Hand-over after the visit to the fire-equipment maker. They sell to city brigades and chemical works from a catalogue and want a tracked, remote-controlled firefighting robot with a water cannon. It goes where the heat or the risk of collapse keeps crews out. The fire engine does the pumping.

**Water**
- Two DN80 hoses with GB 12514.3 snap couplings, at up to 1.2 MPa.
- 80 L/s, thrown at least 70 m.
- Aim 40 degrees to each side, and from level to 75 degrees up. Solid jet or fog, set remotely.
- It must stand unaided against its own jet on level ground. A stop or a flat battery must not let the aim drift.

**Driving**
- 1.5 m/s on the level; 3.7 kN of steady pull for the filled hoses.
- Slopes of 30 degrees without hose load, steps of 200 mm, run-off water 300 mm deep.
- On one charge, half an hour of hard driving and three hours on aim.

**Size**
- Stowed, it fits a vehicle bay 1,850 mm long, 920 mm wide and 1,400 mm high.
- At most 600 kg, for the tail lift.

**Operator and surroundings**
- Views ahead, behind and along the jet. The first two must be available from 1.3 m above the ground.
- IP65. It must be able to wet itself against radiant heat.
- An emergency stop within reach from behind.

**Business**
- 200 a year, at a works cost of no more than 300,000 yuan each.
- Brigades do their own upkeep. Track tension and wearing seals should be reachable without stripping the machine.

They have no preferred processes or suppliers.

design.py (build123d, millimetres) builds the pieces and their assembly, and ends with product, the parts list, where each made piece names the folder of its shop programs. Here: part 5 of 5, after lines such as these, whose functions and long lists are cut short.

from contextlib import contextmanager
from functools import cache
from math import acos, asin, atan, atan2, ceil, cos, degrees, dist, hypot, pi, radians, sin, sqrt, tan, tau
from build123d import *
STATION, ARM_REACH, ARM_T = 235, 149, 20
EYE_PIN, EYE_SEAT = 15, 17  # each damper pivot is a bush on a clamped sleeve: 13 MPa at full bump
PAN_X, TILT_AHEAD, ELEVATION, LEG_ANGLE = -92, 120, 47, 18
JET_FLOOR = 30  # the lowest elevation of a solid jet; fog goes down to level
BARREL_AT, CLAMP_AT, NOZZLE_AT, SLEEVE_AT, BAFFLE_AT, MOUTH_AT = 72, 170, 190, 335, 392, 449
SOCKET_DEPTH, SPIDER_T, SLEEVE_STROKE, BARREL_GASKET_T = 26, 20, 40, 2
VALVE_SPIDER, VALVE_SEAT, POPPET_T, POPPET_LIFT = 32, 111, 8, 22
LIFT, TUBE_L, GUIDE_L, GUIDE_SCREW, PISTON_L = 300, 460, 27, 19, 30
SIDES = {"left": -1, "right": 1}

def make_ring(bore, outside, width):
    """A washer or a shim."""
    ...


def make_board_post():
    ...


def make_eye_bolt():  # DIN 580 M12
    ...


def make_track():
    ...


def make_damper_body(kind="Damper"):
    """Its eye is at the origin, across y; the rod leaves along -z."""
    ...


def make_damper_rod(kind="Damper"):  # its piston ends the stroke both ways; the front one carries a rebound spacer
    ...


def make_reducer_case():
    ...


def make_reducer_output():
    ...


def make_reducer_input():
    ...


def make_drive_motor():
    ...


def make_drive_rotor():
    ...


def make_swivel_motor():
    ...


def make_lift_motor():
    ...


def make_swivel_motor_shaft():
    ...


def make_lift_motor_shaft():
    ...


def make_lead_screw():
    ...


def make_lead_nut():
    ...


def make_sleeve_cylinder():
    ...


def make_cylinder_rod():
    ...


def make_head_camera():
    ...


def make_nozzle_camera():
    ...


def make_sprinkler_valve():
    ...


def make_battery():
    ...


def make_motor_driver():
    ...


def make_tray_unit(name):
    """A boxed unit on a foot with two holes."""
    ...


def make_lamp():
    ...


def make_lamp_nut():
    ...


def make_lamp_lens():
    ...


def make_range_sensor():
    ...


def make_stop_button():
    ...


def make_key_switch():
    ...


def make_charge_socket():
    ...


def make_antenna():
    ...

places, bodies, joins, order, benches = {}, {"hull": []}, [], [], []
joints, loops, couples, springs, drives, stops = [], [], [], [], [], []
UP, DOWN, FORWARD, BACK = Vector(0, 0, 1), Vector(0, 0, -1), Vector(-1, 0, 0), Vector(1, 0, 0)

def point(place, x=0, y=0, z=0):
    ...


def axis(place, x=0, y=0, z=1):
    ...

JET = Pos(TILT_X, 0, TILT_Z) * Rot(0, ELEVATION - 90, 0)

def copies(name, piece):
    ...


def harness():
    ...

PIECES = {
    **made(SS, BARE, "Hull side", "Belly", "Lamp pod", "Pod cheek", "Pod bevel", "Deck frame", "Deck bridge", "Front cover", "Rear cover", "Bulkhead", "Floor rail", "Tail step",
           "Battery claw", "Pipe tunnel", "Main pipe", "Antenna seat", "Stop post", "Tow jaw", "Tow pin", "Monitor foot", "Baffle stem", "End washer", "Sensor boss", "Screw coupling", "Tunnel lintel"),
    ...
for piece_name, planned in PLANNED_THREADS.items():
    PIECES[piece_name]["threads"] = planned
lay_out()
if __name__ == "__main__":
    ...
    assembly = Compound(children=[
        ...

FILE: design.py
        *copies("Board post", make_board_post()),  # Board post
        *copies("Eye bolt", make_eye_bolt()),  # Eye bolt
        *copies("Track", make_track()),  # Track
        *copies("Damper body", make_damper_body()),  # Damper body
        *copies("Damper rod", make_damper_rod()),  # Damper rod
        *copies("Front damper body", make_damper_body("Front damper")),  # Front damper body
        *copies("Front damper rod", make_damper_rod("Front damper")),  # Front damper rod
        *copies("Eye bush", make_ring(EYE_PIN, EYE_SEAT + 0.04, ARM_T)),  # Eye bush
        *copies("Reducer case", make_reducer_case()),  # Reducer case
        *copies("Reducer output", make_reducer_output()),  # Reducer output
        *copies("Reducer input", make_reducer_input()),  # Reducer input
        *copies("Drive motor", make_drive_motor()),  # Drive motor
        *copies("Drive rotor", make_drive_rotor()),  # Drive rotor
        *copies("Swivel motor", make_swivel_motor()),  # Swivel motor
        *copies("Swivel motor shaft", make_swivel_motor_shaft()),  # Swivel motor shaft
        *copies("Lift motor", make_lift_motor()),  # Lift motor
        *copies("Lift motor shaft", make_lift_motor_shaft()),  # Lift motor shaft
        *copies("Lead screw", make_lead_screw()),  # Lead screw
        *copies("Lead nut", make_lead_nut()),  # Lead nut
        *copies("Sleeve cylinder", make_sleeve_cylinder()),  # Sleeve cylinder
        *copies("Cylinder rod", make_cylinder_rod()),  # Cylinder rod
        *copies("Lamp", make_lamp()),  # Lamp
        *copies("Lamp lens", make_lamp_lens()),  # Lamp lens
        *copies("Lamp nut", make_lamp_nut()),  # Lamp nut
        *copies("Range sensor", make_range_sensor()),  # Range sensor
        *copies("Head camera", make_head_camera()),  # Head camera
        *copies("Nozzle camera", make_nozzle_camera()),  # Nozzle camera
        *copies("Sprinkler valve", make_sprinkler_valve()),  # Sprinkler valve
        *copies("Battery", make_battery()),  # Battery
        *copies("Motor driver", make_motor_driver()),  # Motor driver
        *copies("Radio", make_tray_unit("Radio")),  # Radio
        *copies("Converter", make_tray_unit("Converter")),  # Converter
        *copies("Contactor", make_tray_unit("Contactor")),  # Contactor
        *copies("Main fuse", make_tray_unit("Main fuse")),  # Main fuse
        *copies("Stop button", make_stop_button()),  # Stop button
        *copies("Key switch", make_key_switch()),  # Key switch
        *copies("Charge socket", make_charge_socket()),  # Charge socket
        *copies("Antenna", make_antenna()),  # Antenna
    ])

    product = {
        "name": "Tracked firefighting robot with water monitor",
        "yearly": 200,
        "pieces": PIECES,
        "bodies": bodies,
        "joins": joins,
        "joints": joints,
        "loops": loops,
        "couples": couples,
        "springs": springs,
        "stops": stops,
        "drives": drives,
        "tools": [{"on": "Sleeve-1", "at": point(JET, z=MOUTH_AT), "payload_kg": 3}],  # the water in barrel and nozzle; the jet's recoil passes through both axes
        # Supply rails; but for the single leads, every cable carries its own return:
        #   48 V, 120 A (170 A peak): each battery -> its 80 A fuse -> bus; for each track an 80 A fuse -> a 9 mm lead of 25 mm2 -> its pole of the contactor -> its driver.
        #     The 13 mm cables are 2 x 10 mm2 in silicone, good for 90 A; their returns meet on the fuse box's minus bar.
        #     The 20 A charge socket joins the bus behind 15 A and a blocking diode, so that its pins are dead.
        #   24 V, 20 A: a 15 A fuse in the box -> converter, which the key switch enables -> an 18 A plug -> the board's 15 A fuse, on 8 mm cables.
        #     Every lead that leaves the board has a current limit or a fuse of its own: radio 2 A, valve 1.5 A, lamps and stop loop 1 A, sensors 0.5 A, SSI encoders 0.25 A.
        #   3.3 V, 1 A: a step-down module on the board, for processor, CAN, RS-422, inclinometer and, behind 0.25 A, the mast's Hall encoder.
        # Track motors (59 A, limited to 79 A): from their driver by three 8 mm silicone leads of 16 mm2, good for 110 A (3.7 A/mm2 and 13 W/m at the rated pull).
        #   One screened 6 mm cable takes the encoder, and another brake and thermistor; commands come over CAN from the board's driver sockets.
        # Pan and tilt (2.5 A, limited to 3.7 A): a DRV8874 each, which reports its current, and a cable of 2 x 1 mm2, with 2 x 0.5 mm2 for the brake. Their absolute encoders, which also count the
        #   knob's turns without power, have a MAX3488 and a screened cable of three twisted pairs each: 24 V, RS-422 clock and RS-422 data.
        # Mast (1.3 A), sleeve (1 A): a DRV8871 each, which limits its current. Encoder or end switches return in each motor's six-core cable.
        # Sprinkler valve, lamps, the aiming motors' brakes and contactor coil: low-side switches on the board. Range sensors and pressure sensor: its analogue inputs.
        # Recoil interlock: it forbids an aim before it is reached, and counts with the supply's highest pressure, 1.2 MPa or 4320 N, whatever the sensor reads.
        #   The barrel passes below JET_FLOOR only while the sleeve's fog switch is closed, and the sleeve leaves fog only above it; an uphill slope raises the floor.
        #   So the jet tips with 1200 N m at most as a solid jet, and 1370 as level fog, against 1845 from weight and ballast. Brakes hold the worms, and the sleeve's screw locks itself:
        #   a pressure surge, the stop button, the key or a flat battery find an aim that stands, and nothing has to move.
        # The stop button feeds the contactor's coil and a relay on the board: it cuts both drivers, all four bridges and the supply of the aiming motors' brakes, so that every brake falls in.
        # Cameras: supply and video from the radio, which has the two antennas; the rear head camera is looped through the front one.
        "cables": harness(),
        "order": order,
        "show": [{"move": {"left sprocket": 360, "right sprocket": 360}, "seconds": 1.2},
                 {"move": {"mast": LIFT, "tilt": 25, "pan": 40, "left check valve": POPPET_LIFT, "right check valve": POPPET_LIFT}, "seconds": 1.5},
                 {"move": {"pan": -40, "tilt": JET_FLOOR - ELEVATION, "sleeve": -SLEEVE_STROKE}, "seconds": 1.6},
                 {"move": {"pan": -20, "tilt": -40}, "seconds": 0.6},
                 {"move": {"pan": 0, "tilt": JET_FLOOR - ELEVATION}, "seconds": 0.6},
                 {"move": {"tilt": 0, "sleeve": 0, "mast": 0, "left check valve": 0, "right check valve": 0}, "seconds": 1}],
        "spec": {"size": [1670, 820, 1260], "grams": 558000, "volts": 48, "watts": 5000, "ip": 65,
                 "loads": [{"on": "Tow pin-1", "newtons": 3700, "way": list(BACK)},  # rated pull
                           {"on": "Nozzle body-1", "newtons": 3600, "way": list(-axis(JET)), "at": point(JET, z=BAFFLE_AT)},  # recoil at 80 L/s
                           *[{"in": name, "bar": 12} for name in ("Junction-1", "Main pipe-1", "Loop-1", "Barrel-1")]],
                 "flows": [{"of": "water", "bar": 12, "in": point(inlet, z=95), "out": point(JET, z=MOUTH_AT - 15), "bore": 48,
                            "open": {f"{name} check valve": POPPET_LIFT}, "shut": {f"{name} check valve": 0}} for name, inlet in zip(SIDES, places["Hose coupling"])]},
    }
